**Kick-off memo: indoor measuring robot**

Our inspection teams check unfinished flats by hand. They need a wheeled robot that drives itself from room to room and measures flatness, plumb and corners of walls, floor and ceiling. We plan 100 a year.

**Moving**
- Pass doorways 700 mm clear, and turn round in a 900 mm corridor.
- Set off in any direction from standstill. Small rooms leave no space to shunt.
- At least 0.8 m/s. Cross sills of 25 mm.
- Stand on a 10% ramp with the power off.
- After the stop button is pressed, halt within 0.5 m.

**Measuring**
- From one standing place, cover all walls, the ceiling, and the floor outside its own footprint.
- Depth error of 0.5 mm or less at 1.5 m.

**Size and handling**
- At most 1,400 mm tall and 50 kg, so that two people can lift it.
- Comes apart with hand tools into pieces no longer than 700 mm, for a car.

**Power**
- 48 V, 9 h of work at a mean of 90 W.
- Recharges within 4 h on the site chargers we already own, 48 V and 6 A.

**Site**
- 0 to 40 °C, plaster dust, splashes from wet floors.
- No cable where rubble or reinforcement can catch it.

**Money**
- Works cost of €12,000 or less each.
- Tooling of €15,000 or less for the whole product.

**Who makes it**
We are a small robot builder with an assembly hall. Within reach are foundries, moulders, extruders, printing bureaus, sheet-metal and machine shops, gear cutters, plastics formers, welders and electronics assemblers.

## Design

## What sills and small rooms demand

I size at the 50 kg limit, which is 123 N a wheel. On uneven screed two diagonal wheels may carry everything, 245 N each. A sill also shakes whatever stands high up. I assume 2.5 g sideways at the head.

## Going sideways without shunting

| Layout | Result |
|---|---|
| Two driven wheels and castors | Turns on the spot but can't move sideways; castors stall at sills |
| Roller (mecanum) wheels | Moves every way, but plaster dust gets into the rollers, and small rollers catch on sills |
| Four steered, driven wheels | Moves every way on plain tyres; costs four steering drives |

I choose the third. The tyres are 175 mm across, with a direct-drive hub motor in each. The steering axis passes through the tyre's middle, so driving force doesn't turn the leg. The legs are rigid. Springs would let the measuring head sway.

With the wheels turned square, the robot is 2 × (197 + 87.5) = 569 mm wide.

## Seeing a whole room from one spot

A survey-grade spinning laser would take most of the cost aim. I use two cameras and a pattern projector in one bar. The lens fronts are 442 mm apart and each camera is turned in by 8°, so the axes cross 221 / tan 8° = 1.57 m ahead. An error of 0.5 mm at 1.5 m then allows 0.5 × 442 / 1,500² = 0.1 mrad between the rays. Both cameras therefore sit on one 12 mm aluminium beam, and the cover hangs on the beam without guiding them.

The bar pans ±180° and tilts ±90°. It needs no lift: tilted up or down, the lenses stand 1.0 to 1.1 m above the floor, so a 2.6 m ceiling is about 1.5 m away and the floor about 1.0 m.

## A mast that comes apart

In one piece, mast and head would be 894 mm long. I split the tube in a clamp collar, and four star knobs hold the mast's plate on the turntable. The tube is 44.45 × 2.5 mm. Under 10 N at the head, 850 mm up, it bends about 0.4 mm. A 30 mm tube of the same wall would bend 3.5 times as much.

## The shock on the pan bearing

Mast and head weigh about 7.5 kg, centred 0.7 m above the turntable: 7.5 × 25 × 0.7 = 130 N·m. The bearing inside a size 17 strain wave gear is allowed about 62 N·m. A larger gear would carry it, but as pan and tilt share one drive design, it would also make the head heavier. Instead, an 85 × 110 mm needle bearing props the turntable and the gear's bearing holds it down. I estimate that the gear's bearing then takes a third, about 43 N·m. This needs a test.

## Torque, axis by axis

| Axis | Needed | Available, rated / peak |
|---|---|---|
| Wheel, 10% ramp | (49 N slope + 10 N rolling) × 0.0875 / 4 = 1.3 N·m | 5 / 12 |
| Wheel, 25 mm sill, even load | 123 N × 0.061 = 7.5 N·m | 5 / 12 |
| Steering at standstill, friction 1 | 245 N × 0.048 / 4 = 2.9 N·m | 7 / 14 |
| Pan, to 60°/s in 0.2 s | (0.12 head + 0.15 rotor through the gear) kg·m² × 5.2 = 1.4 N·m | 11 / 23 |
| Tilt, bar level with its axis | 4 kg × 9.81 × 0.104 = 4.1 N·m | 16 / 37 |

The tilt motor gives 0.35 × 100 = 35 N·m, so the gear sets the rated limit. Spring-applied brakes hold pan and tilt when power goes.

## The leg under a side slide

A tyre carrying 245 N and sliding sideways with a friction of 1 loads the lower steering bearing with 245 × 0.276 = 68 N·m. The upper bearing is 28 mm higher and takes 2.4 kN; a 6004 bears about 5 kN at rest. The 20 mm shaft with its 10 mm bore sees 68,000 / 736 = 92 MPa. The 0.5 mm round at its shoulder raises this about 2.3 times, to 212 MPa; normalised C45 yields at about 305 MPa. Fatigue from repeated slides has to be worked out before release. Below sits a tapered roller bearing, which also takes the weight.

The servo stands beside the shaft and drives it through 32 and 42 teeth. This leaves the bore free for the wheel's 7 mm cable. That cable lies untied for 600 mm between the leg and its plug, so 90° of steering twists it by 150° a metre.

The steering housings bolt to a 7.94 mm main plate, the datum for everything. I estimate 0.8 mm of give at the tyre under 100 N sideways.

## Materials and processes at 100 a year

The tooling limit decides much here. Moulds for seven band shapes, or dies for the legs, would exceed it.

| Pieces | Material | Process | What it asks of the shape |
|---|---|---|---|
| Main plate | 6061-T6 | Laser, then drilled and tapped | Flat; the chassis modules screw on |
| Wheel carriers, steering housings, yoke, cheeks | 6061-T6 | Milled | Both steering bearings in one through bore, on retaining rings |
| Drive housings, wheel shells and covers | 6061-T6 | Turned | Mating seats in one chucking |
| Axles, shafts, axle sleeves | C45 | Turned; steering shaft hobbed and ground | Gear and steering shaft in one piece |
| Steering pinions | 42CrMo4 | Turned, broached, hobbed | Keyway through |
| Underframe, hatch, straps, scanner riser | 5052-H32, 1.9 mm | Laser and bend | Inner bend radius 2 mm |
| Eight band sections, two bar shells, four leg guards | PA12 | Powder printed, painted | Split into sections; bosses and ribs cost no tool |
| Top cover | ABS | Vacuum formed, routed | 3° draft |
| Lower rim | ABS | Routed from sheet | Flat |
| Optical beam, bar front | 6061-T6 | Routed from plate | Pockets from one or two sides |

Motors, strain wave gears, servos, bearings, cameras, scanner, drivers and battery are bought.

## Energy, stopping and cables

Nine hours at 90 W is 810 Wh. At 6 A, four hours allow 24 Ah. A 48 V, 20 Ah pack holds 960 Wh and charges in 20 / 6 = 3.3 h. It lies low, in the underframe between the wheels.

The stop button makes the controller brake at 2 m/s², then turn the wheels to an X. Two contactors cut the drives after 1.5 s in any case. With the centre of mass at about 0.36 m, tipping starts near 9.81 × 185 / 360 = 5 m/s².

Cables to the head pass through a slip ring, the hollow pan drive, the mast and the hollow tilt shaft. Pan therefore needs no end stop.

## Building and servicing

Hub wheels, steering units and both drives are built on the bench. Steering units, electronics and pan pedestal go on the main plate, then deck plate and band. The battery tray and legs follow from below, then the wheels from the sides. With each leg turned toward the robot's near end, its guard is pushed on over the cable. Wheel cables are plugged in before the cover closes. Mast and measuring bar come last, then calibration.

A hatch at the rear reaches battery plug and fuses. Changing the pack means lowering the underframe, with the wheels turned by 49°: it then passes tyres and leg guards with about 1.8 mm to spare on each side.

## Check against the brief

| Target | Verdict |
|---|---|
| 700 mm doorway | Met: 569 mm, bar along the body |
| 900 mm corridor | Met: 716 mm across, wheels pointing outward |
| Any direction | Met: each wheel steers ±90° |
| 0.8 m/s | Met except in doorways: 660°/s on 87.5 mm gives 1.0 m/s |
| 25 mm sill | Torque met at even wheel loads. A wheel carrying 245 N would need 15 N·m, above its peak, so the others must push; this and the grip are to be tested |
| 10% ramp, power off | Met on an even ramp after a normal halt, in the X: the two wheels across the slope need a grip of 49 / 245 = 0.2, and rubber on wet concrete gives about 0.5. Missed on an uneven one if two diagonal wheels carry everything: both then point along one line, and up to 49 N of slope meets 10 N of rolling. Missed if power fails while driving: it creeps. Before release, each wheel needs a spring-applied brake that closes when drive power goes, to be tested on both ramps; room, weight and current have to be worked out |
| Stop in 0.5 m | 0.25 m plus reaction, to be tested. Missed if the controller fails, as power drops only after 1.5 s. Before release, it must drop so early, before the wheels reach the X, that the wheel brakes alone halt the robot within 0.5 m, without tipping it when the drivers' braking resistors add to them |
| View all round | Pan and tilt bring all walls and the ceiling into view; measuring those farther off than 1.5 m is to be tested. Floor missed: even from straight above, the deck hides a strip about 0.1 m wide round the body. I know no cheap cure: may it be measured from a second standing place? |
| 0.5 mm at 1.5 m | Missed far from the calibration temperature: 20 K changes the aluminium beam's length by 0.046%, which makes 0.7 mm at 1.5 m. Before release, the beam needs a temperature sensor, by which the cameras' spacing is corrected; the rest is to be tested |
| 1,400 mm tall | Met: 1,228 mm, under 1,240 mm at any tilt |
| 50 kg | 42 kg planned; I estimate about 46 kg without the wheel brakes and covers called for here. To be weighed with them |
| Pieces of 700 mm | Met: 593 mm, the chassis with its stop button |
| 9 h, 4 h charge | 960 Wh against 810 Wh, which leaves 16% for cold and ageing, and 3.3 h at full current; mean draw and the slower end of the charge to be tested. What the pack gives at 0 °C and when aged has to be worked out, and the pack enlarged if it falls short. Does your chargers' end voltage suit lithium-ion cells? |
| Dust, splashes, 0 to 40 °C | Seals, gaskets and filters fitted; to be tested |
| Cables out of reach | Missed: short lengths lie open in the yoke and under the bar. Before release, both need covers; their room between tilting bracket, cheeks and the key's way to the bar screws has to be worked out. On the inner side of each leg about 140 mm would lie open too, so a printed guard covers it. It is open only at its top, 8 mm below the main plate, and toward the wheel in two corners beside the leg's round foot, which let through nothing thicker than about 7 mm. It stays 5 mm clear of the battery tray at every steering angle |
| €12,000 and tooling | Not costed; both sums have to be drawn up from quotes before release. Served by printed covers, one drive design for pan and tilt, and cameras instead of a survey laser |

Two more weak spots stay open. Rigid legs can leave one wheel off the floor, so an inclinometer reads the bar's lean. With the bar tilted straight up or down it loses one axis; how to carry the lean over from a level shot by the tilt encoder has to be worked out. A sill met at full speed pulls at the pan gear's bearing besides tilting it, which uses up much of its reserve, so the controller takes doorways, where sills lie, at half speed, 0.5 m/s or less. You ask for 0.8 m/s: may it be slower there?

The model still lacks the wheel brakes, the covers for yoke and bar, the beam's temperature sensor, and the earlier power cut.

design.py (build123d, millimetres) builds the pieces and their assembly, and ends with product, the parts list, where each made piece names the folder of its shop programs. Its other words: bodies: what moves as one, the first standing still; joins: how the copies of a body hold; joints: a tree, each at 0 in the pose drawn; couples: gears, screws, belts and cables; rolls: how it runs on the floor; cables: drawn only; order: each copy with the way it comes from, and how far; show: about six seconds of the product at work; along: threaded on before the wire is fixed; yearly: how many are made in a year; spec: the ratings, loads, sizes and flows of such a product; drives: what moves each axis; tools: tool points with their payload. Part 1 of 4:

FILE: design.py
"""Wheeled indoor measuring robot: four steered hub wheels, a mast on a turntable and a tilting stereo bar."""
import math
from functools import cache

from build123d import *


# ---- Body
height = 1228
body_l, body_w, body_r = 575, 470, 75
rim_z, band_z, cover_z, deck_z = 246, 258, 338, 348
plate_t, plate_inset = 7.94, 5  # main plate: a leg gives 0.8 under 100 N across its tyre, and bears 1500 N
floor_z = rim_z + plate_t
rim_w, rim_round = 18, 5
cover_t, cover_round, cover_draft = 3, 6, 3
band_h, band_t, band_gap = cover_z - band_z - 0.4, 4.5, 0.3
side_half, end_half = 95, 100  # seams between the printed sections of the band
groove_z, groove_h, groove_depth = (17, 36, 54, 72), 3.5, 2
light_z, light_h, lens_t = 37, 9, 3
light_end, rear_light_angle = 110, 68
arc_x, arc_y = body_l / 2 - body_r, body_w / 2 - body_r
boss_inset, boss_d = 12, 10  # screw bosses of the band
side_bosses = [(x, body_w / 2 - boss_inset) for x in (-70, 70)]
end_bosses = [(body_l / 2 - boss_inset, y) for y in (-45, 45)]
corner_bosses = [(108, body_w / 2 - boss_inset), (body_l / 2 - boss_inset, 130)]
stop_y, reset_y, switch_y, charge_y, panel_z = 78, 28, -4, -70, 40
post_d, posts = 12.7, [(88, 205), (255, 135)]
tray_l, tray_w, tray_z, tray_lean = 553, 200, 160, 6
sheet_t, sheet_r = 1.9, 2
tray_h, tray_flange, tray_flange_l = rim_z - tray_z, 20, 500
tray_screws = [(x, y) for x in (-235, -110, 0, 110, 235) for y in (-112, 112)]
battery_l, battery_w, battery_h = 330, 146, 66
hatch_size, hatch_opening, hatch_up, hatch_screws = (170, 70, 6), (130, 54, 8), 47, [(-75, 0), (75, 0)]  # in the rear end of the underframe
strap_x, strap_w, strap_foot, strap_hole = 110, 26, 95, 87
pad_t, pad_gap = 8, 5.5  # the foam under the straps, free and squeezed
buffer_d = 15  # rubber buffers at both ends of the battery
buffers = [(i * (battery_l + buffer_d) / 2, y) for i in (-1, 1) for y in (-25, 25)]

# ---- Deck
well_x, well_l, well_w, well_r, well_z = -30, 212, 140, 12, 342
deck_plate_z, deck_flange = 336, 15  # flange under the cover
port_x, port_l, port_w, port_h, port_pitch = -109, 48, 96, 5, 27
port_screws = [(x, y) for x in (-19.5, 19.5) for y in (-38, 38)]
port_opening, port_lap = (24, 76, 7), 4  # length, width, radius; width of its gasket
gasket_t, gasket_gap = 2, 1.4  # the foam under cover and port panel, free and squeezed
gauge_x, gauge_l, gauge_w = 126, 41, 56
lidar_x, lidar_d, lidar_z, lidar_top, lidar_collar_d, lidar_hole = 232, 69, 327, 369, 85, 76
riser_w, riser_span, riser_foot = 64, 72, 56
riser_screws = [(x, y) for x in (-20, 20) for y in (-47, 47)]
lidar_screws = [(x, y) for x in (-20, 20) for y in (-20, 20)]
front_pillars = [(64, -58), (64, 58)]  # their screws show in the corners of the well
pillar_d, rear_pillars = 15.875, [(-48, 77), (-48, -77)]
pillars, pillar_thread = front_pillars + rear_pillars, 16
pedestal_z, pedestal_t = 317, 8
thrust_bore, thrust_d, cage_t, race_t = 85, 110, 4, 1  # axial needle bearing AXK 85110 between two washers AS 85110, under the turntable
shim_bore, shim_t = 90, 0.5  # shim rings DIN 988 under that bearing, picked to take up its play within 0.025
thrust_pilot, thrust_groove, pedestal_lead_in = thrust_bore - 0.1, thrust_d + 0.3, 0.5
belly_d, belly_h, belly_blend = 128, 5, 12  # the pedestal plate is thicker under the bearing's groove

# ---- Electrics on the main plate: place, size and screw pitch
driver_y, driver_size, driver_pitch = 168, (150, 84, 31), (140, 60)
computer_at, computer_size, computer_pitch = (138, 50), (116, 110, 38), (106, 80)
router_at, router_size, router_pitch = (228, -84), (76, 48, 24), (66, 0)
converter_at, converter_size, converter_pitch = (-180, 92), (100, 44, 24), (90, 0)
relay_at, relay_size, relay_pitch = (-180, 22), (100, 70, 23), (90, 0)
contactors_at, contactor_size, contactor_pitch = [(-180, -46), (-180, -94)], (72, 38, 40), (62, 0)
permit_at, permit_size, permit_pitch = (20, -84), (56, 24, 18), (46, 0)
fuse_at, fuse_size, fuse_pitch = (-215, 20), (104, 24, 20), (94, 0)  # under the plate, behind the hatch
bus_at, bus_size, bus_pitch = (-102, 0), (200, 30, 18), (190, 0)
board_at, board_size, board_pitch, board_lift, board_t = (132, -68), (100, 72), (90, 62), 10, 1.6
board_plugs = {"supply": (-31, 29), "CAN": (-14, 29), "computer": (5, 29), "gauge": (26, 29), "stop": (-30, -29), "lights": [(x, -29) for x in (-12, 2, 16, 30)]}
socket_h = 4  # the keyed sockets on top of each unit
driver_sockets = {"front": (50, 10), "rear": (-50, 10), "feed": (-20, -28)}
computer_sockets = {"supply": (-32, 40), "ports": (-32, 14), "controller": (0, -40), "router": (32, -24)}
router_sockets = {"supply": (-18, -12), "computer": (-18, 12), "lidar": (16, 12), "bar": (0, 0)}
converter_sockets = {"feed": (-30, 0), "return": (-30, 13), "relay": (-8, 0), "computer": (28, 12), "router": (12, -12), "controller": (28, -12)}
relay_sockets = {"stop": (-26, 28), "reset": (-26, 12), "charger": (-26, -6), "supply": (-8, 14), "coil 1": (-8, -24), "coil 2": (6, -24), "permit": (28, -8), "monitor": (28, -24)}
permit_sockets = {"contacts": (-8, 0), "coil": (8, 0)}
contactor_sockets = {"line": (-16, -8), "coil": (4, 9), "load": (16, -8)}
fuse_sockets = {"in": (-30, 0), "drives": (-10, 0), "logic": (10, 0), "charge": (30, 0)}
bus_sockets = {name: (15 * k - 82.5, 0) for k, name in enumerate(("return", "steer 2", "steer 1", "driver 1", "feed", "pan", "tilt", "CAN", "driver 2", "steer 3", "steer 4", "logic"))}
cable_holes = {34: [(-246, -62)], 22: [(-70, 0), (70, 0)], 66: [(0, 0)]}

# ---- Hub wheel; z runs outward from the middle of the tyre
wheelbase, track = 370, 394
wheel_r, tyre_w, tyre_round, shell_r = 87.5, 48, 16, 58
face_z, face_root, face_t, face_r = 35, 22, 2.5, 46
hub_ring, spoke_w, spoke_angles = (10.5, 15), 4, (60, 180, 300)
shell_open, magnet_r, stack = -20, 51, 14
stator_bore, gap_r, teeth, magnets = 31, 46, 27, 30
stator_lug, stator_keyway = (4, 1.5), (4.1, 1.8)  # width and depth of the laminations' key lug and of its way in the stator carrier
shell_room = gap_r + 1.5  # the shoulder for the magnet ring ends 2 outside the stator
tyre_well = (55.5, -8, 16)  # radius, from, to: the well between the rim's flanges
hall_notch, wheel_cable_d, axle_bush = (10, 5), 7, (10, 6)  # notch for the Hall lead; seat of the cable's bush
lid_in, lid_out, lid_boss, lid_screw_r = -25.5, -28.5, -41.5, 54.5
outer_bearing_z, hall_z, hall_r, hall_span, hall_screw_r, hall_screw_angles = 20.5, -21.6, (24.5, 47), 110, 28, (50, 130)
upright_y, upright_t, axle_pilot, axle_flats, axle_end = 43, 14, 4, 13, -77
axle_slot, axle_key = (-22, -3, 7), (4, 14, 5)  # from, to, width
axle_nut_h = 14.8  # ISO 4032

# ---- Steering unit; z from the underside of the main plate, y inboard
carrier_w, carrier_head, carrier_top, carrier_head_r, rib_w = 40, -24, -7, 25, 12
carrier_hub_d, carrier_screw_r, carrier_pilot, carrier_bore, cable_way_z = 45, 17, 22, 18, -15.5
axle_z = wheel_r - rim_z
guard_x, guard_t, guard_edge, guard_floor, guard_top = carrier_w / 2 + 0.1, 2.5, 45, -179, -8  # the guard over the wheel's cable laps the leg's sides
guard_run = [(104, axle_z + 36), (84, cable_way_z - 59)]  # y and z: its inside steps back below the battery tray
guard_screws = [(50, -60), (50, -125)]  # y and z
module, gear_teeth, pinion_teeth, backlash = 1.25, 42, 32, 0.1
gear_z, gear_w = 12, 9
centres = module * (gear_teeth + pinion_teeth) / 2
taper_z, ball_z, tower_top, shaft_top = 22.5, 52, 64, 72
cone_seat_r, cone_seat_round, cone_corner = 10.006, 0.5, 0.6  # seat 20 m5; its round at the shoulder clears the corner of bearing 32004
foot_top, case_top, servo_screw_r, servo_l = 19.5, 29, 17.5, 64
housing_screws = [(-33, -23), (33, -23), (-32, 37), (32, 37)]
stop_r, stop_angle, stop_pin_d = 38, 108, 6
seat_r, bore_groove, bore_ring_t = 20.988, (22.25, 1.85), 1.75  # one bore 42 N7 for both bearings; radius and width of its two grooves to DIN 472
bore_rings = (taper_z + 15, ball_z - bore_ring_t)

# ---- Pan and tilt drive; z toward the output, from the drum's front face
drum_r, drum_l, nose_r, nose_l = 56, 53, 31, 7.5
nose_pilot, nose_bore, nose_screw_r = 46, 42, 27
drum_bore, drum_pilot, drum_end, drum_shoulder, lane_r, lane_d = 52.5, 51.5, -51, -22.4, 46, 9
gear_front, gear_back, reducer_r, reducer_screw_r, output_z, output_screw_r = -5, -22, 40, 36, -4, 15
motor_r, motor_face, motor_wall, motor_back, motor_flange, motor_screw_r = 38, -24, -35.5, -41.5, -28, 46
iron_back, iron_front, end_turns = -35, -28, 2.5
coil_room = (20.5, motor_r - 1, iron_back - end_turns - 1)  # from and to radius, floor: 1 clear of the end turns
input_seal, output_seal, tube_seal = (45, 52, 4), (40, 47, 4), (11, 17, 4)  # shaft, bore, width
output_seal_z, generator_front = -3, -15
rotor_r, rotor_web, rotor_screw_r, brake_seat, brake_flats = 24, -25.5, 13.5, 17, 15.2
rotor_cup_r, brake_screw_r, servo_board_z, servo_board_screw_r = 21, 16.5, -43.6, 25
slip_d, slip_l, slip_flange, slip_rotor_d, slip_rotor_z, slip_screw_r = 22, 28, (44.5, 2.4), 7, -40.5, 17.5  # the capsule slip ring under the pan drive
pan_lead = (4.5, -25.5)

# ---- Mast and head
mast_x, mast_d, mast_wall = 19, 44.45, 2.5
mast_seat, collar_bore = mast_d + 0.25, mast_d + 0.15  # room for the drawn tube
mast_bore, spigot_below, spigot_above, spigot_flange = 39.7, 40, 70, 2
key_z, foot_pin_z, sleeve_pin_z, sleeve_pin_angles = 24, 18, 6, (0, 90, 180)  # flush pins of 4 clock and keep the tubes
pin_nose, lead_in = (1.25, 2), 1  # the locating pins of mast and bar find their holes from 2 aside
foot_socket_x, foot_socket_pitch, foot_socket_h, foot_plug_h = 25, (0, 23), 24, 22
disc_d, disc_t, table_t, disc_pin_x = 132, 8, 8, 61
knob_d, knob_h, knobs = 24, 21, [(x, y) for x in (-40, 40) for y in (-43, 43)]
foot_l, foot_w, foot_h, foot_corner, foot_groove_z = 74, 60, 36, 16, 26
foot_screws = [(x, y) for x in (-29, 29) for y in (-11, 11)]
mast_z, joint_z, mast_top = well_z - 3, 691, 1015
collar_d, collar_h, lug_h, lug_w, lug_x, clamp_x, slit, cross_slit_z = 50.8, 58, 17, 18, 35, 29, 1.6, 9
sleeve_d, sleeve_z, sleeve_pilot, sleeve_screw_r = 54, 1003, 30, 21.5
yoke_z, yoke_l, yoke_w, yoke_t, cheek_t, cheek_z, tongue_w = 1027, 89, 64, 6, 8, 1052, 10
cheek_screw_y, cheek_seat = 24, 20.988
tilt_z = 1084
bracket_l, bracket_r, bracket_plate, bracket_top = 62, 12.5, (92, 86, 12), 58
window_l, window_h, window_z = 54, 23, 24.5
bar_screws = [(x, y) for x in (-31.5, 31.5) for y in (-36.5, 36.5)]
bar_pin_y, rear_pin_y = 30, 24  # unequal, so that the bar goes on one way only
bar_plug, bracket_screws = (28, 24), [(-22, 0), (5, 0)]
plug_flange, plug_offset, plug_pocket, plug_float, plug_nose, bar_socket_l = (17, 12, 1.8), -2.5, 2, 0.3, 5, 16  # the bar's connector
shoe_l, shoe_t, rail_w, rail_h = 76, 10, 16, 3.5
beam_screws = [(x, y) for x in (-31, 31) for y in (-22, 10)]
head_mid = nose_l + yoke_l / 2
tilt_key, tilt_slot = (28, 53, 5), (69, 82, 5)  # from, to, width

# ---- Measuring bar; z from its underside
bar_l, bar_d, bar_h, bar_r, bar_x = 592, 104, 81, 9, 25
bar_z = height - bar_h
dip_h, dip_flat, dip_top, bar_rear_h = 59, 94, 170, 70
bar_t, front_lip, front_lug = 3, 8, 12
windows = {"Left": (-203.5, 46, 55, 30), "Middle": (0, 25.5, 70, 19), "Right": (239, 44.5, 72, 46)}  # x, z, width, height
glass_t, glass_lap = 2, 3
front_screws = [(286, 16), (286, 56), (60, 49)]
shell_screws = [(55, -26), (55, 26)]
shell_gap, shell_lap, shell_float = 0.6, 3.5, 1  # the halves lap in the middle, and their ends slide on the front panel
vent_x, vent_z, vent_size = [12 + 9 * k + 20 * (k > 4) for k in range(9)], 14, (3, 26)
filter_size = (104, 3, 32)
beam_z, beam_t, beam_w, beam_ends = 5, 12, 76, (-244, 279)
camera_z, camera_y, camera_size, lens_reach, toe_in = 45, 6, 29, 49, 8
block_size, block_screws, block_pins = (54, 30, 13.5), [(-21, -6), (21, -6)], [(-21, 7), (21, 7)]
camera_screws = [(-10, -6), (10, -6), (0, 9)]
projector_at, projector_size, projector_pitch = (0, -12), (84, 46, 24), (74, 0)
processor_at, processor_size, processor_pitch = (124, -4), (104, 56, 20), (94, 0)
level_at, level_size, level_pitch = (-104, -4), (64, 40, 18), (54, 0)
sink_screws = [(-24, 0), (24, 0)]

pitch = {2.5: 0.45, 3: 0.5, 4: 0.7, 5: 0.8, 6: 1}
clearance = {2.5: 2.9, 3: 3.4, 4: 4.5, 5: 5.5, 6: 6.6}
clinch_hole = {3: 4.2, 4: 5.4}
tight = 0.02  # the hole of a pressed dowel is reamed so much under size
edge_break = 0.3  # on the cut edges of plates that a hand meets
ABOVE = (Align.CENTER, Align.CENTER, Align.MIN)


# ---- Patterns, sketches and holes
def polar(r, *angles):
    return [(r * math.cos(math.radians(a)), r * math.sin(math.radians(a))) for a in angles]


def circle_of(r, count, start=0):
    return polar(r, *(start + 360 * k / count for k in range(count)))


def quarters(points):
    return [(i * x, j * y) for i in (1, -1) for j in (1, -1) for x, y in points]


def pattern(span, at=(0, 0)):
    """Two or four screws at this pitch."""
    return sorted({(at[0] + i * span[0] / 2, at[1] + j * span[1] / 2) for i in (-1, 1) for j in (-1, 1)})


def moved(place, points):
    return [tuple((place * Pos(x, y)).position)[:2] for x, y in points]


def corners_cut(points):
    """The corners (r, z) of a half section; a third number is a chamfer."""
    out = []
    for before, (r, z, *cut), after in zip([points[-1], *points], points, [*points[1:], points[0]]):
        for other in (before, after) if cut else ():
            run = math.dist(other[:2], (r, z))
            out.append((r + (other[0] - r) * cut[0] / run, z + (other[1] - z) * cut[0] / run))
        out += [] if cut else [(r, z)]
    return out


def half_section(points):
    with BuildSketch(Plane.XZ) as sketch:
        Polygon(*corners_cut(points), align=None)
    return sketch.sketch


def outline(inset, z=0):
    """The body's plan."""
    with BuildSketch(Plane.XY.offset(z)) as sketch:
        RectangleRounded(body_l - 2 * inset, body_w - 2 * inset, body_r - inset)
    return sketch.sketch


def hoop(outer, inner, z, zone=None):
    """A strip along the body's plan between two insets, within a zone (its corners)."""
    with BuildSketch(Plane.XY.offset(z)) as sketch:
        RectangleRounded(body_l - 2 * outer, body_w - 2 * outer, body_r - outer)
        RectangleRounded(body_l - 2 * inner, body_w - 2 * inner, body_r - inner, mode=Mode.SUBTRACT)
        if zone:
            Polygon(*zone, align=None, mode=Mode.INTERSECT)
    return sketch.sketch


def box_zone(x0, y0, x1, y1):
    return [(x0, y0), (x1, y0), (x1, y1), (x0, y1)]


def spur_teeth(count, z):
    """Involute teeth, 20 degrees, one of them on +x."""
    r, angle = module * count / 2, math.radians(20)
    base, root, tip = r * math.cos(angle), r - 1.25 * module, r + module
    involute = lambda a: math.tan(a) - a
    half = lambda at: math.degrees((math.pi * module / 2 - backlash) / (2 * r) + involute(angle) - involute(math.acos(min(base / at, 1))))
    with BuildSketch(Plane.XY.offset(z)) as sketch:
        with BuildLine():
            for k in range(count):
                a = 360 * k / count
                rise, fall = ([polar(at, a + side * half(at))[0] for at in (root, r, tip)] for side in (-1, 1))
                ThreePointArc(*rise)
                ThreePointArc(rise[2], polar(tip, a)[0], fall[2])
                ThreePointArc(*fall[::-1])
                ThreePointArc(fall[0], *polar(root, a + 180 / count, a + 360 / count - half(root)))
        make_face()
    return sketch.sketch


def hat(span, rise, foot, t=sheet_t, r=sheet_r):
    """A bent hat across y: span outside its legs, rise to its top, feet out to +-foot."""
    a = span / 2
    half = [(foot, 0), (foot, t), (a, t), (a, rise), (0, rise), (0, rise - t), (a - t, rise - t), (a - t, 0)]
    with BuildSketch(Plane.YZ) as sketch:
        Polygon(*half, align=None)
        for corner, radius in ((half[2], r), (half[6], r), (half[3], r + t), (half[7], r + t)):
            fillet(sketch.vertices().sort_by_distance((*corner, 0))[0], radius)
        mirror(about=Plane.YZ)
    return sketch.sketch


def rounds(points, d, z0, z1, plane=Plane.XY, mode=Mode.ADD):
    with Locations(plane), Locations(*[(x, y, (z0 + z1) / 2) for x, y in points]):
        Cylinder(d / 2, abs(z1 - z0), mode=mode)


def drill(points, d, z0, z1, plane=Plane.XY):
    rounds(points, d, z0, z1, plane, Mode.SUBTRACT)


def tap(points, m, z0, z1, plane=Plane.XY):
    """A blind thread from z0 to z1; its core hole runs on by three pitches."""
    drill(points, m, z0, z1, plane)
    drill(points, round(m - pitch[m], 2), z0, z1 + math.copysign(3 * pitch[m], z1 - z0), plane)


def countersink(points, m, z0, z1):
    """A clearance hole with the seat of an ISO 10642 head at z0."""
    drill(points, clearance[m], z0, z1)
    with Locations(*[Pos(x, y, z0) * Rot(0 if z1 > z0 else 180, 0, 0) for x, y in points]):
        Cone(1.12 * m, 0.5 * m, 0.62 * m, align=ABOVE, mode=Mode.SUBTRACT)


def counterbore(points, m, z0, z1):
    """A clearance hole with the seat of an ISO 4762 head at z0."""
    drill(points, clearance[m], z0, z1)
    drill(points, {3: 6.5, 4: 8, 5: 9.5}[m], z0, z0 + math.copysign(m + 0.5, z1 - z0))


def pin_hole(points, d, z0, z1):
    """A hole for a locating pin, with its lead-in at z0."""
    drill(points, d, z0, z1)
    with Locations(*[Pos(x, y, z0) * Rot(0 if z1 > z0 else 180, 0, 0) for x, y in points]):
        Cone(d / 2 + lead_in, d / 2 - 0.5, lead_in + 0.5, align=ABOVE, mode=Mode.SUBTRACT)


def connector_flange(z, play=0, at=(0, 0)):
    """The one-sided flange that clocks each half of the bar's connector, or with play its pocket."""
    with BuildSketch(Plane.XY.offset(z)) as sketch:
        with Locations((at[0] + plug_offset, at[1])):
            SlotOverall(plug_flange[0] + 2 * play, plug_flange[1] + 2 * play)
    return sketch.sketch


def wider(size, by):
    """Length, width and corner radius, grown all round."""
    return size[0] + 2 * by, size[1] + 2 * by, size[2] + by


def block(x, y, z0, l, w, h, mode=Mode.ADD):
    with Locations((x, y, z0)):
        Box(l, w, h, align=ABOVE, mode=mode)


O = [(0, 0)]
corners = [Pos(i * wheelbase / 2, j * track / 2, rim_z) * Rot(0, 0, 90 + 90 * j) for j in (-1, 1) for i in (1, -1)]
stop_pins = polar(stop_r, 90 - stop_angle, 90 + stop_angle)
band_screws = [(x, j * y) for j in (1, -1) for x, y in side_bosses] + [(i * x, y) for i in (1, -1) for x, y in end_bosses] + quarters(corner_bosses)
bus_screws, fuse_screws = pattern(bus_pitch[::-1], bus_at), pattern(fuse_pitch[::-1], fuse_at)
unit_screws = [*pattern(driver_pitch, (0, -driver_y)), *pattern(driver_pitch, (0, driver_y)), *pattern(computer_pitch, computer_at), *pattern(router_pitch, router_at),
               *pattern(converter_pitch, converter_at), *pattern(relay_pitch, relay_at), *[q for at in contactors_at for q in pattern(contactor_pitch, at)], *pattern(permit_pitch, permit_at), *bus_screws]
riser_feet = moved(Pos(lidar_x, 0), riser_screws)
strap_screws = [(x, y) for x in (-strap_x, strap_x) for y in (-strap_hole, strap_hole)]
hall_screws = polar(hall_screw_r, *hall_screw_angles)
carrier_screws = circle_of(carrier_screw_r, 4, 45)
servo_screws = moved(Pos(0, centres), circle_of(servo_screw_r, 4, 45))
nose_screws, output_screws = circle_of(nose_screw_r, 6), circle_of(output_screw_r, 6, 30)
reducer_screws, brake_screws = circle_of(reducer_screw_r, 8, 22.5), circle_of(brake_screw_r, 3, 30)
motor_screws, lid_screws = circle_of(motor_screw_r, 4, 20), circle_of(motor_screw_r, 4, 45)
servo_board_screws, lane = circle_of(servo_board_screw_r, 4, 45), [(0, -lane_r)]
rotor_screws, foot_socket_screws = circle_of(rotor_screw_r, 4), pattern(foot_socket_pitch, (foot_socket_x, 0))
motor_lead, brake_lead, slip_screws = polar(33, 80)[0], (0, 17), circle_of(slip_screw_r, 3, 90)
sleeve_screws = circle_of(sleeve_screw_r, 4, 45)
cheek_screws = [(x, y) for x in (cheek_t / 2 - yoke_l / 2, yoke_l / 2 - cheek_t / 2) for y in (-cheek_screw_y, cheek_screw_y)]
disc_pins, bar_pins = [(-disc_pin_x, 0), (disc_pin_x, 0)], [(0, -bar_pin_y), (0, rear_pin_y)]
shoe_at = Pos(mast_x - bar_x, 0)
camera_places = [Pos(windows[name][0] + side * lens_reach * math.sin(math.radians(toe_in)), camera_y) * Rot(0, 0, -side * toe_in) for name, side in (("Left", -1), ("Right", 1))]
optic_screws = [*pattern(projector_pitch, projector_at), *pattern(processor_pitch, processor_at), *pattern(level_pitch, level_at)]
both_sides = lambda points: [(i * x, y) for i in (-1, 1) for x, y in points]


# ======== Chassis
plate_holes = {clearance[5]: [*pillars, *[q for corner in corners for q in moved(corner, housing_screws)]], stop_pin_d + 0.5: [q for corner in corners for q in moved(corner, stop_pins)], 4.8: band_screws + quarters(posts)}
plate_threads = {3: pattern(board_pitch, board_at), 4: unit_screws + fuse_screws + riser_feet + tray_screws}


@cache
def make_main_plate():
    """Datum of all modules."""
    with BuildPart() as p:
        extrude(outline(plate_inset), plate_t)
        for corner in corners:
            drill(moved(corner, O), carrier_hub_d + 2, 0, plate_t)
        for d, points in cable_holes.items():
            drill(points, d, 0, plate_t)
        chamfer(p.faces().filter_by(Plane.XY).edges(), edge_break)
        for d, points in (plate_holes | plate_threads).items():
            drill(points, d, 0, plate_t)
    return p.part


@cache
def make_lower_rim():
    with BuildPart() as p:
        extrude(outline(0), band_z - rim_z)
        fillet(p.edges().group_by(Axis.Z)[0], rim_round - 1)
        with BuildSketch():
            RectangleRounded(body_l - 2 * rim_w, body_w - 2 * rim_w, body_r - rim_w)
            with Locations(*quarters([(wheelbase / 2, track / 2 - 8.4)])):  # room for the steering units
                RectangleRounded(88, 80, 12)
        extrude(amount=band_z - rim_z, mode=Mode.SUBTRACT)
        extrude(outline(plate_inset - 0.4), plate_t, mode=Mode.SUBTRACT)
        drill(band_screws, 5, 0, band_z - rim_z)
    return p.part


def band_section(zone, bosses, grooves, outward):
    """A section of the band: wall, grooves, a lip inside the cover, and ribbed bosses for screws from below."""
    with BuildPart() as p:
        extrude(hoop(0, band_t, 0, zone), band_h)
        extrude(hoop(cover_t + 1, band_t + 3, band_h - 4, zone), 7)
        for z in grooves:
            extrude(hoop(-1, groove_depth, z - groove_h / 2), groove_h, mode=Mode.SUBTRACT)
        for (x, y), (i, j) in zip(bosses, outward):
            rounds([(x, y)], boss_d, 0, 18)
            block(x + i * 4.5, y + j * 4.5, 0, 9 if i else boss_d, 9 if j else boss_d, 18)
            block(x + i * 5.5, y + j * 5.5, 0, 6, 6, band_h - 2)
        drill(bosses, 3.3, 0, 18)
    return p.part


@cache
def make_band_side():
    return band_section(box_zone(band_gap - side_half, 0, side_half - band_gap, body_w), side_bosses, groove_z[-1:], [(0, 1)] * 2)


@cache
def make_band_front():
    return band_section(box_zone(0, band_gap - end_half, body_l, end_half - band_gap), end_bosses, groove_z, [(1, 0)] * 2)


@cache
def make_service_panel():
    """The rear section of the band, with stop and reset button, main switch and charge socket."""
    with BuildPart() as p:
        add(make_band_front())
        block(body_l / 2 - band_t / 2, 0, panel_z - 19, band_t, 2 * end_half - 6, 38)
        for y, d in ((stop_y, 22.3), (reset_y, 16.3), (switch_y, 20.3), (charge_y, 19.3)):
            drill([(-y, panel_z)], d, body_l / 2 - 10, body_l / 2, Plane.YZ)
    return p.part


def light_zone(front, more=0):
    """Where a light strip runs round its corner."""
    if front:
        return box_zone(side_half + 3 - more, light_end - more, body_l, body_w)
    far = polar(2 * body_r, rear_light_angle + more)[0]
    return [(arc_x, light_end - more), (body_l + 50, light_end - more), (arc_x + far[0], arc_y + far[1]), (arc_x, arc_y)]


@cache
def band_corner(front):
    zone = box_zone(side_half, end_half, body_l, body_w)
    with BuildPart() as p:
        add(band_section(zone, corner_bosses, groove_z, [(0, 1), (1, 0)]))
        for along, inset, length in ((2, band_t + 2, 18), (6, band_t + 0.5, 10)):  # tongues back the flat sections against a push
            block(side_half + along, body_w / 2 - inset, 48, length, 3, 24)
            block(body_l / 2 - inset, end_half + along, 48, 3, length, 24)
        extrude(hoop(groove_depth + 0.5, 7.2, light_z - 7, light_zone(front, 2.5)), 14)
        extrude(hoop(-1, lens_t + 0.1, light_z - light_h / 2 - 0.2, light_zone(front, 0.5)), light_h + 0.4, mode=Mode.SUBTRACT)
        extrude(hoop(-1, 5, light_z - 3, light_zone(front, 0.5)), 6, mode=Mode.SUBTRACT)
        drill([(light_end + 5, light_z)], 4, body_l / 2 - 10, body_l / 2, Plane.YZ)  # for the lead
    return p.part


def make_band_front_left():
    return band_corner(True)


def make_band_front_right():
    with BuildPart() as p:
        add(mirror(band_corner(True), Plane.XZ, mode=Mode.PRIVATE))
    return p.part


def make_band_rear_right():
    return band_corner(False)


def make_band_rear_left():
    with BuildPart() as p:
        add(mirror(band_corner(False), Plane.XZ, mode=Mode.PRIVATE))
    return p.part


@cache
def light_strip(front, outer, inner, h):
    with BuildPart() as p:
        extrude(hoop(outer, inner, -h / 2, light_zone(front)), h)
    return p.part


def make_front_lens():
    return light_strip(True, 0, lens_t, light_h)


def make_rear_lens():
    return light_strip(False, 0, lens_t, light_h)


def cover_body(inset):
    """The cover's outside, or with an inset the tool that it is formed over."""
    h = deck_z - cover_z - inset
    with BuildPart() as p:
        extrude(outline(inset), h, taper=cover_draft)
        fillet(p.edges().group_by(Axis.Z)[-1], cover_round - inset)
    return p.part


@cache
def make_top_cover():
    with BuildPart() as p:
        add(cover_body(0))
        add(cover_body(cover_t), mode=Mode.SUBTRACT)
        with BuildSketch():
            with Locations((well_x, 0)):
                RectangleRounded(well_l + 1.2, well_w + 1.2, well_r + 0.6)
            with Locations((gauge_x, 0)):
                RectangleRounded(gauge_l - 4, gauge_w - 4, 3.5)
            with Locations((lidar_x, 0)):
                Circle(lidar_hole / 2)
        extrude(amount=deck_z - cover_z, mode=Mode.SUBTRACT)
    return p.part


post_h = deck_z - cover_t - floor_z - 0.1
insert_d, insert_l, insert_hole = 5, 8, 10
post_section = [(insert_d / 2, 0), (post_d / 2, 0, 0.5), (post_d / 2, post_h, 0.5), (0, post_h), (0, insert_hole + 0.9), (insert_d / 2, insert_hole)]


@cache
def make_cover_post():
    """Bonded under the cover and screwed from below into a brass insert."""
    with BuildPart() as p:
        revolve(half_section(post_section), Axis.Z)
    return p.part


tray_bend = sheet_r + sheet_t
tray_floor = tray_l / 2 - tray_bend * math.tan(math.radians(45 - tray_lean / 2))
tray_end_x = lambda z: tray_l / 2 + z * math.tan(math.radians(tray_lean))
tray_end_h = tray_h - 0.6
hatch_place = Pos(-tray_l / 2, 0) * Rot(0, -90 - tray_lean, 0) * Pos(hatch_up, 0) * Rot(0, 0, 90)  # z points outward


@cache
def make_underframe():
    """A folded tray for the battery; its ends lean outward."""
    lean = math.radians(tray_lean)
    inside = lambda z: tray_end_x(z) - sheet_t / math.cos(lean)
    with BuildPart() as p:
        with Locations(Pos(0, 0, tray_h) * Rot(180, 0, 0)):
            add(extrude(hat(tray_w, tray_h, tray_w / 2 + tray_flange), body_l / 2, both=True, mode=Mode.PRIVATE))
        top = tray_h - tray_bend
        side = [(tray_floor - 2, 0), (tray_floor - 2, tray_bend + 2), (tray_end_x(tray_bend + 2), tray_bend + 2), (tray_end_x(top - 2), top - 2), (tray_flange_l / 2, top - 2), (tray_flange_l / 2, tray_h)]
        with BuildSketch(Plane.XZ):
            Polygon(*side, *[(-x, z) for x, z in side[::-1]], align=None)
        extrude(amount=body_w, both=True, mode=Mode.INTERSECT)
        wall = [(tray_floor - 3, 0), (tray_l / 2, 0), (tray_end_x(tray_end_h), tray_end_h), (tray_end_x(tray_end_h) - sheet_t * math.cos(lean), tray_end_h + sheet_t * math.sin(lean)), (inside(sheet_t), sheet_t), (tray_floor - 3, sheet_t)]
        with BuildSketch(Plane.XZ) as end:
            Polygon(*wall, align=None)
            fillet(end.vertices().sort_by_distance((*wall[1], 0))[0], tray_bend)
            fillet(end.vertices().sort_by_distance((*wall[4], 0))[0], sheet_r)
            mirror(about=Plane.YZ)
        extrude(amount=tray_w / 2 - tray_bend, both=True)
        drill(tray_screws, 5, top, tray_h)
        drill(strap_screws + buffers, clearance[4], 0, sheet_t)
        with BuildSketch(Plane(hatch_place)):
            RectangleRounded(*hatch_opening)
        extrude(amount=2 * sheet_t, both=True, mode=Mode.SUBTRACT)
        drill(hatch_screws, clinch_hole[4], -2 * sheet_t, sheet_t, Plane(hatch_place))
    return p.part


@cache
def make_service_hatch():
    """Behind it a hand reaches the pack's plug and the fuses."""
    with BuildPart() as p:
        with BuildSketch():
            RectangleRounded(*hatch_size)
        extrude(amount=sheet_t)
        drill(hatch_screws, 5, 0, sheet_t)
    return p.part


strap_span, strap_rise = battery_w + 1 + 2 * sheet_t, battery_h + pad_gap + sheet_t


@cache
def make_battery_strap():
    with BuildPart() as p:
        extrude(hat(strap_span, strap_rise, strap_foot), strap_w / 2, both=True)
        drill([(0, -strap_hole), (0, strap_hole)], clinch_hole[4], 0, sheet_t)
    return p.part


riser_h = lidar_z - floor_z


@cache
def make_lidar_riser():
    with BuildPart() as p:
        extrude(hat(riser_span, riser_h, riser_foot), riser_w / 2, both=True)
        drill(riser_screws, 5, 0, sheet_t)
        drill(lidar_screws, clearance[3], riser_h - sheet_t, riser_h)
        drill(O, 20, riser_h - sheet_t, riser_h)
    return p.part


lidar_collar_section = [(lidar_d / 2 + 1, -cover_t), (lidar_hole / 2 - 0.3, -cover_t), (lidar_hole / 2 - 0.3, 0), (lidar_collar_d / 2, 0), (lidar_collar_d / 2, 2), (lidar_d / 2 + 3, 5), (lidar_d / 2 + 1, 5)]


@cache
def make_lidar_collar():
    with BuildPart() as p:
        revolve(half_section(lidar_collar_section), Axis.Z)
    return p.part


deck_flange_t, deck_floor_t = deck_z - cover_t - gasket_gap - deck_plate_z, well_z - deck_plate_z
deck_port_screws = moved(Pos(port_x, 0), port_screws)


@cache
def make_deck_plate():
    """A shallow well round the turntable; its flange lies under the cover."""
    with BuildPart() as p:
        with BuildSketch(), Locations((well_x, 0)):
            RectangleRounded(well_l + deck_flange, well_w + 2 * deck_flange, well_r + 8)
        extrude(amount=deck_flange_t)
        with BuildSketch(), Locations((well_x, 0)):
            RectangleRounded(well_l, well_w, well_r)
        extrude(amount=deck_z - deck_plate_z)
        with BuildSketch(Plane.XY.offset(deck_floor_t)), Locations((well_x, 0)):
            RectangleRounded(well_l - 4, well_w - 4, well_r - 2)
        extrude(amount=10, mode=Mode.SUBTRACT)
        with BuildSketch():
            Circle(disc_d / 2 + 0.7)
            with Locations((port_x, 0)):
                RectangleRounded(*port_opening)
        extrude(amount=10, mode=Mode.SUBTRACT)
        with BuildSketch(Plane.XY.offset(deck_floor_t)), Locations((port_x, 0)):
            RectangleRounded(*wider(port_opening, port_lap + 0.5))
        extrude(amount=-gasket_gap, mode=Mode.SUBTRACT)
        chamfer(p.edges().group_by(Axis.Z)[-1], edge_break)
        countersink(rear_pillars, 5, deck_flange_t, 0)
        countersink(front_pillars, 5, deck_floor_t, 0)
        drill(deck_port_screws, 3, 0, 10)
    return p.part


@cache
def make_port_panel():
    with BuildPart() as p:
        with BuildSketch():
            RectangleRounded(port_l, port_w, 3)
            with GridLocations(0, port_pitch, 1, 3):
                RectangleRounded(17, 8, 2, mode=Mode.SUBTRACT)
        extrude(amount=port_h)
        with BuildSketch(Plane.XY.offset(2)), Locations(*[(math.copysign(abs(x) + 5, x), y) for x, y in port_screws]):
            SlotCenterToCenter(10, 7.6)
        extrude(amount=port_h, mode=Mode.SUBTRACT)
        drill(port_screws, clearance[3], 0, port_h)
    return p.part


pillar_h = pedestal_z - floor_z
pillar_section = [(0, 0), (pillar_d / 2, 0, 0.5), (pillar_d / 2, pillar_h, 0.5), (0, pillar_h)]


@cache
def make_pedestal_pillar():
    with BuildPart() as p:
        revolve(half_section(pillar_section), Axis.Z)
        tap(O, 5, 0, pillar_thread)
        tap(O, 5, pillar_h, pillar_h - pillar_thread)
    return p.part


spacer_h = deck_plate_z - pedestal_z - pedestal_t
deck_spacer_section = [(2.75, 0), (pillar_d / 2, 0, 0.5), (pillar_d / 2, spacer_h, 0.5), (2.75, spacer_h)]


@cache
def make_deck_spacer():
    with BuildPart() as p:
        revolve(half_section(deck_spacer_section), Axis.Z)
    return p.part


thrust_top = well_z - disc_t - table_t + race_t
thrust_z = thrust_top - cage_t - 2 * race_t
groove_floor, nose_room = thrust_z - shim_t - pedestal_z, 2 * nose_r + 1


@cache
def make_pedestal_plate():
    """The pan drive hangs under it by its nose. The needle bearing in its groove props the turntable, so that the drive's own bearing is spared most of the mast's moment."""
    with BuildPart() as p:
        with BuildSketch() as plan:
            Polygon(*pillars, align=None)
            offset(amount=11)
            Circle(belly_d / 2)
            fillet(plan.vertices().sort_by_distance((0, 0, 0))[:2], belly_blend)
        extrude(amount=pedestal_t)
        revolve(half_section([(nose_room / 2, 0), (nose_room / 2, -belly_h, pedestal_lead_in), (belly_d / 2, -belly_h), (belly_d / 2, 0)]), Axis.Z)
        revolve(half_section(box_zone(thrust_pilot / 2, groove_floor, thrust_groove / 2, pedestal_t)), Axis.Z, mode=Mode.SUBTRACT)
        chamfer(p.edges(Select.LAST).group_by(Axis.Z)[-1], pedestal_lead_in)
        drill(O, nose_bore, 0, pedestal_t)
        drill(O, nose_pilot, 0, 3)
        countersink(nose_screws, 4, pedestal_t, 0)
        drill(pillars, clearance[5], 0, pedestal_t)
    return p.part


@cache
def make_controller_board():
    """Motion controller: CAN master, stop monitor, light drivers."""
    with BuildPart() as p:
        with BuildSketch():
            RectangleRounded(*board_size, 3)
        extrude(amount=board_t)
        drill(pattern(board_pitch), 3.2, 0, board_t)
    return p.part


# ======== Hub wheel
wheel_shell_section = [(0, face_z - face_t), (face_r - 0.05, face_z - face_t, 0.6), (face_r - 0.05, face_root), (shell_r, face_root, 0.6), (shell_r, shell_open, 0.5), (magnet_r, shell_open, 0.5),
                       (magnet_r, stack), (shell_room, stack), (shell_room, outer_bearing_z), (15.992, outer_bearing_z, 0.5), (15.992, outer_bearing_z + 9), (13, outer_bearing_z + 9), (13, outer_bearing_z + 10), (0, outer_bearing_z + 10)]
wheel_lid_screws = circle_of(lid_screw_r, 6)


@cache
def make_wheel_shell():
    with BuildPart() as p:
        revolve(half_section(wheel_shell_section), Axis.Z)
        revolve(half_section(box_zone(*tyre_well[:2], shell_r, tyre_well[2])), Axis.Z, mode=Mode.SUBTRACT)
        tap(wheel_lid_screws, 3, shell_open, shell_open + 9)
    return p.part


wheel_cover_section = [(47.8, shell_open + 3), (magnet_r - 0.02, shell_open + 3, 0.5), (magnet_r - 0.02, shell_open), (shell_r, shell_open), (shell_r, lid_out, 0.5), (30, lid_out), (22, lid_out - 8), (22, lid_boss, 0.5),
                       (15, lid_boss, 0.5), (15, lid_in - 10), (17.492, lid_in - 10), (17.492, lid_in, 0.5), (47.8, lid_in)]


@cache
def make_wheel_cover():
    with BuildPart() as p:
        revolve(half_section(wheel_cover_section), Axis.Z)
        drill(wheel_lid_screws, clearance[3], lid_out, shell_open)
    return p.part


wheel_face_section = [(face_r, face_root, 0.5), (shell_r - 0.2, face_root), (shell_r - 0.2, face_root + 4), (face_r + 1.5, face_z), (hub_ring[0], face_z), (hub_ring[0], face_z - face_t), (face_r, face_z - face_t)]


@cache
def make_wheel_face():
    """The bright ring with its three spokes, bonded on the shell."""
    with BuildPart() as p:
        revolve(half_section(wheel_face_section), Axis.Z)
        with BuildSketch(Plane.XY.offset(face_root)) as openings:
            Circle(face_r - 0.5)
            Circle(hub_ring[1], mode=Mode.SUBTRACT)
            for a in spoke_angles:
                Rectangle(shell_r, spoke_w, rotation=a, align=(Align.MIN, Align.CENTER), mode=Mode.SUBTRACT)
            fillet([v for v in openings.vertices() if abs(v.Y) > 0.1], 1.8)
        extrude(amount=face_z, mode=Mode.SUBTRACT)
    return p.part


axle_seat = -upright_y - axle_pilot
axle_section = [(axle_bush[0] / 2, axle_end, 0.5), (8, axle_end, 1.2), (8, axle_seat), (8.5, axle_seat, 0.3), (8.5, lid_in), (10, lid_in), (10, 2), (8.985, 2), (8.985, outer_bearing_z - 0.15, 0.3),
                (7.5, outer_bearing_z - 0.15), (7.5, outer_bearing_z + 8.8, 0.5), (0, outer_bearing_z + 8.8), (0, -2.54), (4, -4), (4, axle_end + axle_bush[1], 0.5), (axle_bush[0] / 2, axle_end + axle_bush[1])]


@cache
def make_wheel_axle():
    """Fixed and hollow: M16 x 1.5 with flats, seats for 6003 (clamped) and 6002 (0.15 of end play), keyway to DIN 6885."""
    with BuildPart() as p:
        revolve(half_section(axle_section), Axis.Z)
        for side in (-1, 1):
            block(side * (axle_flats / 2 + 5), 0, axle_end, 10, 20, axle_seat - axle_end, Mode.SUBTRACT)
        for (start, end, w), floor in ((axle_slot, 0), (axle_key, 6)):
            with BuildSketch(Plane.ZX.offset(floor)), Locations(((start + end) / 2, 0)):
                SlotOverall(end - start, w)
            extrude(amount=12, mode=Mode.SUBTRACT)
    return p.part


axle_sleeve_section = [(8.525, -upright_y), (11, -upright_y, 0.3), (11, lid_in - 10, 0.6), (8.525, lid_in - 10)]


@cache
def make_axle_sleeve():
    """The nut clamps carrier, sleeve and bearing 6003 against the axle's shoulder; the lip seal runs on it."""
    with BuildPart() as p:
        revolve(half_section(axle_sleeve_section), Axis.Z)
    return p.part


stator_carrier_section = [(9, 2, 0.5), (25, 2), (25, hall_z), (stator_bore - 0.03, hall_z, 0.5), (stator_bore - 0.03, stack), (33, stack), (33, stack + 2), (9, stack + 2, 0.5)]


@cache
def make_stator_carrier():
    """Its keyway times the winding to the Hall board."""
    with BuildPart() as p:
        revolve(half_section(stator_carrier_section), Axis.Z)
        drill(circle_of(18, 6), 9, 2, stack + 2)
        block(0, 5.65, 2, axle_key[2], 11.3, stack, Mode.SUBTRACT)
        block(0, stator_bore, hall_z, hall_notch[0], 16, hall_notch[1], Mode.SUBTRACT)
        w, deep = stator_keyway
        with BuildSketch(Plane.ZX.offset(stator_bore - deep)), Locations((hall_z + hall_notch[1], 0)):
            Rectangle(stack - hall_z, w, align=(Align.MIN, Align.CENTER))
            RegularPolygon(w / 2 + lead_in, 4)
        extrude(amount=deep + 3, mode=Mode.SUBTRACT)
        tap(hall_screws, 2.5, hall_z, hall_z + 6)
    return p.part


@cache
def make_hall_board():
    """The curved board with the three Hall sensors."""
    with BuildPart() as p:
        with BuildSketch():
            Circle(hall_r[1])
            Circle(hall_r[0], mode=Mode.SUBTRACT)
            Polygon((0, 0), *polar(100, 90 - hall_span / 2, 90, 90 + hall_span / 2), align=None, mode=Mode.INTERSECT)
        extrude(amount=board_t)
        drill(hall_screws, 2.7, 0, board_t)
    return p.part


# ======== Steering
@cache
def make_wheel_carrier():
    """The L that reaches over the tyre; the wheel's cable passes through its head."""
    back = upright_y + upright_t
    side = Plane.XZ.offset(-back)
    with BuildPart() as p:
        with BuildSketch(Plane.XY.offset(carrier_head)) as head:
            Circle(carrier_head_r)
            Rectangle(carrier_w, back, align=(Align.CENTER, Align.MIN))
            fillet([v for v in head.vertices() if 5 < v.Y < 25], 9)
        extrude(amount=carrier_top - carrier_head)
        with BuildSketch(side):
            with Locations((0, axle_z)):
                Circle(carrier_w / 2)
                Rectangle(carrier_w, carrier_head - axle_z, align=(Align.CENTER, Align.MIN))
        extrude(amount=upright_t)
        with BuildSketch(Plane.YZ) as web:
            Polygon((upright_y - 9, carrier_head), (upright_y, carrier_head - 9), (upright_y, carrier_head), align=None)
            with Locations((upright_y - 9, carrier_head - 9)):
                Circle(9, mode=Mode.SUBTRACT)
        extrude(amount=carrier_w / 2, both=True)
        with BuildSketch(Plane.YZ) as rib:
            knees = [(-20, carrier_head), (upright_y - 8, -56), (upright_y - 8, -96), (upright_y, -122)]
            Polygon((-23.5, carrier_top), (-23.5, carrier_head), *knees, (upright_y, -126), (back, -126), (back, carrier_top), align=None)
            for k, radius in ((0, 9), (1, 14), (3, 9)):
                fillet(rib.vertices().sort_by_distance((*knees[k], 0))[0], radius)
        extrude(amount=rib_w / 2, both=True)
        revolve(half_section([(0, carrier_top), (carrier_hub_d / 2, carrier_top), (carrier_hub_d / 2, gear_z), (carrier_pilot / 2 - 0.015, gear_z), (carrier_pilot / 2 - 0.015, gear_z + 2, 0.4), (0, gear_z + 2)]), Axis.Z)
        block(0, stop_r, carrier_top, 10, 10, 6)  # meets the stop pins at 96 degrees
        drill(carrier_screws, clearance[5], carrier_head, gear_z)
        drill(O, carrier_bore, cable_way_z - 1, gear_z + 2)
        drill([(0, cable_way_z)], 12, 0, back, side)
        with BuildSketch(side), Locations((0, axle_z)):
            RectangleRounded(axle_flats + 0.1, 17.6, 2.5)
        extrude(amount=upright_t, mode=Mode.SUBTRACT)
        drill([(0, axle_z)], 17.03, upright_t - axle_pilot - 0.5, upright_t, side)
        for i in (-1, 1):
            tap(guard_screws, 4, i * carrier_w / 2, i * (carrier_w / 2 - 8), Plane.YZ)
    return p.part


def guard_body(t):
    """The leg guard's outside, or with no thickness its room."""
    over = 0 if t else 1
    (low_y, low_z), (high_y, high_z) = guard_run
    half = [(guard_x + t, guard_edge - over), (guard_x + t, 66), (4.5 + t, low_y + t)]
    with BuildPart() as p:
        with BuildSketch(Plane.YZ):
            Polygon((guard_edge - over, guard_floor - t), (low_y + t, guard_floor - t), (low_y + t, low_z + t / 5), (high_y + t, high_z + t / 5), (high_y + t, guard_top + over), (guard_edge - over, guard_top + over), align=None)
        extrude(amount=carrier_w, both=True)
        with BuildSketch():
            Polygon(*half, *[(-x, y) for x, y in half[::-1]], align=None)
        extrude(amount=200, both=True, mode=Mode.INTERSECT)
    return p.part


@cache
def make_leg_guard():
    """Keeps rubble off the wheel's cable; it turns with the leg, clear of the battery tray."""
    with BuildPart() as p:
        add(guard_body(guard_t))
        add(guard_body(0), mode=Mode.SUBTRACT)
        drill(guard_screws, clearance[4], -carrier_w, carrier_w, Plane.YZ)
    return p.part


gear_tip, pinion_tip = module * (gear_teeth / 2 + 1), module * (pinion_teeth / 2 + 1)
steering_shaft_section = [(5, gear_z + 2.5, 1), (carrier_pilot / 2, gear_z + 2.5), (carrier_pilot / 2, gear_z, 0.4), (gear_tip, gear_z, 0.4), (gear_tip, gear_z + gear_w, 0.4), (12.5, gear_z + gear_w),
                          (12.5, taper_z), (cone_seat_r, taper_z), (cone_seat_r, taper_z + 15), (10, taper_z + 16), (10, shaft_top, 0.8), (5, shaft_top, 1)]


@cache
def make_steering_shaft():
    """Hollow, with its gear in one piece: ground seats 20 m5 for 32004 and 20 h6 for 6004, M20 x 1 for nut KM4."""
    with BuildPart() as p:
        revolve(half_section(steering_shaft_section), Axis.Z)
        fillet(p.edges().filter_by(GeomType.CIRCLE).sort_by_distance((cone_seat_r, 0, taper_z))[0], cone_seat_round)
        extrude(spur_teeth(gear_teeth, 0), shaft_top, mode=Mode.INTERSECT)
        drill(carrier_screws, 5, gear_z, gear_z + gear_w)
    return p.part


pinion_section = [(5.01, 0, 0.4), (pinion_tip, 0, 0.4), (pinion_tip, gear_w, 0.4), (5.01, gear_w, 0.4)]


@cache
def make_steering_pinion():
    """Keyway to DIN 6885."""
    with BuildPart() as p:
        revolve(half_section(pinion_section), Axis.Z)
        extrude(spur_teeth(pinion_teeth, 0), gear_w, mode=Mode.INTERSECT)
        block(3.2, 0, 0, 6.4, 3, gear_w, Mode.SUBTRACT)
    return p.part


def two_rounds(r0, r1, z):
    """The outline round gear and pinion."""
    a = math.degrees(math.asin((r0 - r1) / centres))
    with BuildSketch(Plane.XY.offset(z)) as sketch:
        Circle(r0)
        with Locations((0, centres)):
            Circle(r1)
        Polygon(*polar(r0, 180 - a, a), *moved(Pos(0, centres), polar(r1, a, 180 - a)), align=None)
    return sketch.sketch


bore_grooves = (bore_rings[0] + bore_ring_t - bore_groove[1], bore_rings[1])


@cache
def make_steering_housing():
    """The bearings' bore and the servo's pilot in one piece; each bearing bears against a retaining ring."""
    with BuildPart() as p:
        with BuildSketch(Plane.XY.offset(plate_t)):
            Polygon((-42, -31), (42, -31), (42, 42), (16, centres + 27), (-16, centres + 27), (-42, 42), align=None)
            fillet(vertices(), 10)
        extrude(amount=foot_top - plate_t)
        extrude(two_rounds(gear_tip + 3, pinion_tip + 4.25, plate_t), case_top - plate_t)
        revolve(half_section([(0, case_top), (24.5, case_top), (24.5, tower_top), (0, tower_top)]), Axis.Z)
        extrude(two_rounds(gear_tip + 0.8, pinion_tip + 1.75, plate_t), taper_z - plate_t, mode=Mode.SUBTRACT)
        revolve(half_section([(0, taper_z), (21.4, taper_z), (seat_r, taper_z + 0.4), (seat_r, tower_top - 0.4), (21.4, tower_top), (0, tower_top)]), Axis.Z, mode=Mode.SUBTRACT)
        for z in bore_grooves:
            drill(O, 2 * bore_groove[0], z, z + bore_groove[1])
        drill([(0, centres)], 25, taper_z, case_top)
        countersink(servo_screws, 3, taper_z, case_top)
        drill(housing_screws, 5, plate_t, foot_top)
        drill(stop_pins, stop_pin_d - tight, plate_t, foot_top)
    return p.part


# ======== Pan and tilt drive
drive_housing_section = [(nose_bore / 2, nose_l + 2.5), (nose_pilot / 2 - 0.015, nose_l + 2.5, 0.4), (nose_pilot / 2 - 0.015, nose_l), (nose_r, nose_l, 0.4), (nose_r, 0), (drum_r, 0, 0.8), (drum_r, drum_end),
                         (drum_bore, drum_end, 0.5), (drum_bore, motor_flange), (drum_pilot, motor_flange, 0.5), (drum_pilot, drum_shoulder), (reducer_r, drum_shoulder, 0.5), (reducer_r, gear_front),
                         (output_seal[1] / 2, gear_front, 0.5), (output_seal[1] / 2, output_seal_z + output_seal[2]), (nose_bore / 2, output_seal_z + output_seal[2])]


@cache
def make_drive_housing():
    with BuildPart() as p:
        revolve(half_section(drive_housing_section), Axis.Z)
        drill(nose_screws, 4, gear_front, nose_l)
        drill(reducer_screws, 3, gear_front, 0)
        tap(motor_screws + lid_screws, 3, drum_shoulder, drum_shoulder + 8)
        drill(lane, lane_d, drum_shoulder, 0)
    return p.part


def lane_notch(z):
    with BuildSketch(Plane.XY.offset(z)) as sketch:
        with Locations((0, -lane_r - 5.5)):
            SlotCenterToCenter(10, lane_d + 1, rotation=90)
    return sketch.sketch


seal_back = drum_shoulder - input_seal[2]

seal_plate_section = [(input_seal[1] / 2, drum_shoulder, 0.4), (drum_pilot - 0.05, drum_shoulder, 0.3), (drum_pilot - 0.05, motor_face), (27.8, motor_face), (27.8, seal_back - 0.6), (25.2, seal_back - 0.6), (25.2, seal_back), (input_seal[1] / 2, seal_back)]


@cache
def make_seal_plate():
    """The wall between the greased gear and the dry motor, brake and encoders; clamped under the motor carrier."""
    with BuildPart() as p:
        revolve(half_section(seal_plate_section), Axis.Z)
        drill(motor_screws + lid_screws, clearance[3], motor_face, drum_shoulder)
        extrude(lane_notch(motor_face), drum_shoulder - motor_face, mode=Mode.SUBTRACT)
    return p.part


motor_carrier_section = [(motor_r, motor_face, 0.5), (drum_pilot - 0.03, motor_face, 0.3), (drum_pilot - 0.03, motor_flange), (motor_r + 3, motor_flange), (motor_r + 3, motor_back, 0.5), (10.5, motor_back),
                         (10.5, motor_wall - 5), (11.994, motor_wall - 5), (11.994, motor_wall, 0.3), (coil_room[1], motor_wall), (coil_room[1], iron_back), (motor_r, iron_back)]


@cache
def make_motor_carrier():
    """Holds brake, rotor bearing and servo board, and the stator on a shoulder under its iron; pilot 103 H7/f6."""
    with BuildPart() as p:
        revolve(half_section(motor_carrier_section), Axis.Z)
        revolve(half_section(box_zone(coil_room[0], coil_room[2], coil_room[1], motor_wall)), Axis.Z, mode=Mode.SUBTRACT)
        drill(motor_screws + lid_screws, clearance[3], motor_flange, motor_face)
        drill(brake_screws, clearance[2.5], motor_back, motor_wall)
        drill(servo_board_screws, 2.5, motor_back, motor_wall)
        drill([motor_lead, brake_lead], 4.5, motor_back, motor_wall)
        extrude(lane_notch(motor_flange), motor_face - motor_flange, mode=Mode.SUBTRACT)
    return p.part


cover_rim = [(drum_r, -drum_l, 0.8), (drum_r, drum_end), (drum_bore - 0.05, drum_end), (drum_bore - 0.05, drum_end + 2.5, 0.5), (41.5, drum_end + 2.5), (41.5, drum_end)]
drive_cover_section = [(16, -drum_l), *cover_rim, (17, drum_end), (17, 1 - drum_l), (16, 1 - drum_l)]
pan_cover_section = [(slip_d / 2 + 0.05, -drum_l), *cover_rim, (slip_d / 2 + 0.05, drum_end)]


@cache
def make_drive_cover():
    with BuildPart() as p:
        revolve(half_section(drive_cover_section), Axis.Z)
        countersink(lid_screws, 3, -drum_l, drum_end + 2.5)
    return p.part


@cache
def make_pan_cover():
    """Shuts the pan drive and centres the slip ring."""
    with BuildPart() as p:
        revolve(half_section(pan_cover_section), Axis.Z)
        countersink(lid_screws, 3, -drum_l, drum_end + 2.5)
        drill([*slip_screws, pan_lead], clinch_hole[3], -drum_l, drum_end)
    return p.part


rotor_pilot = generator_front - tube_seal[2] - 0.3
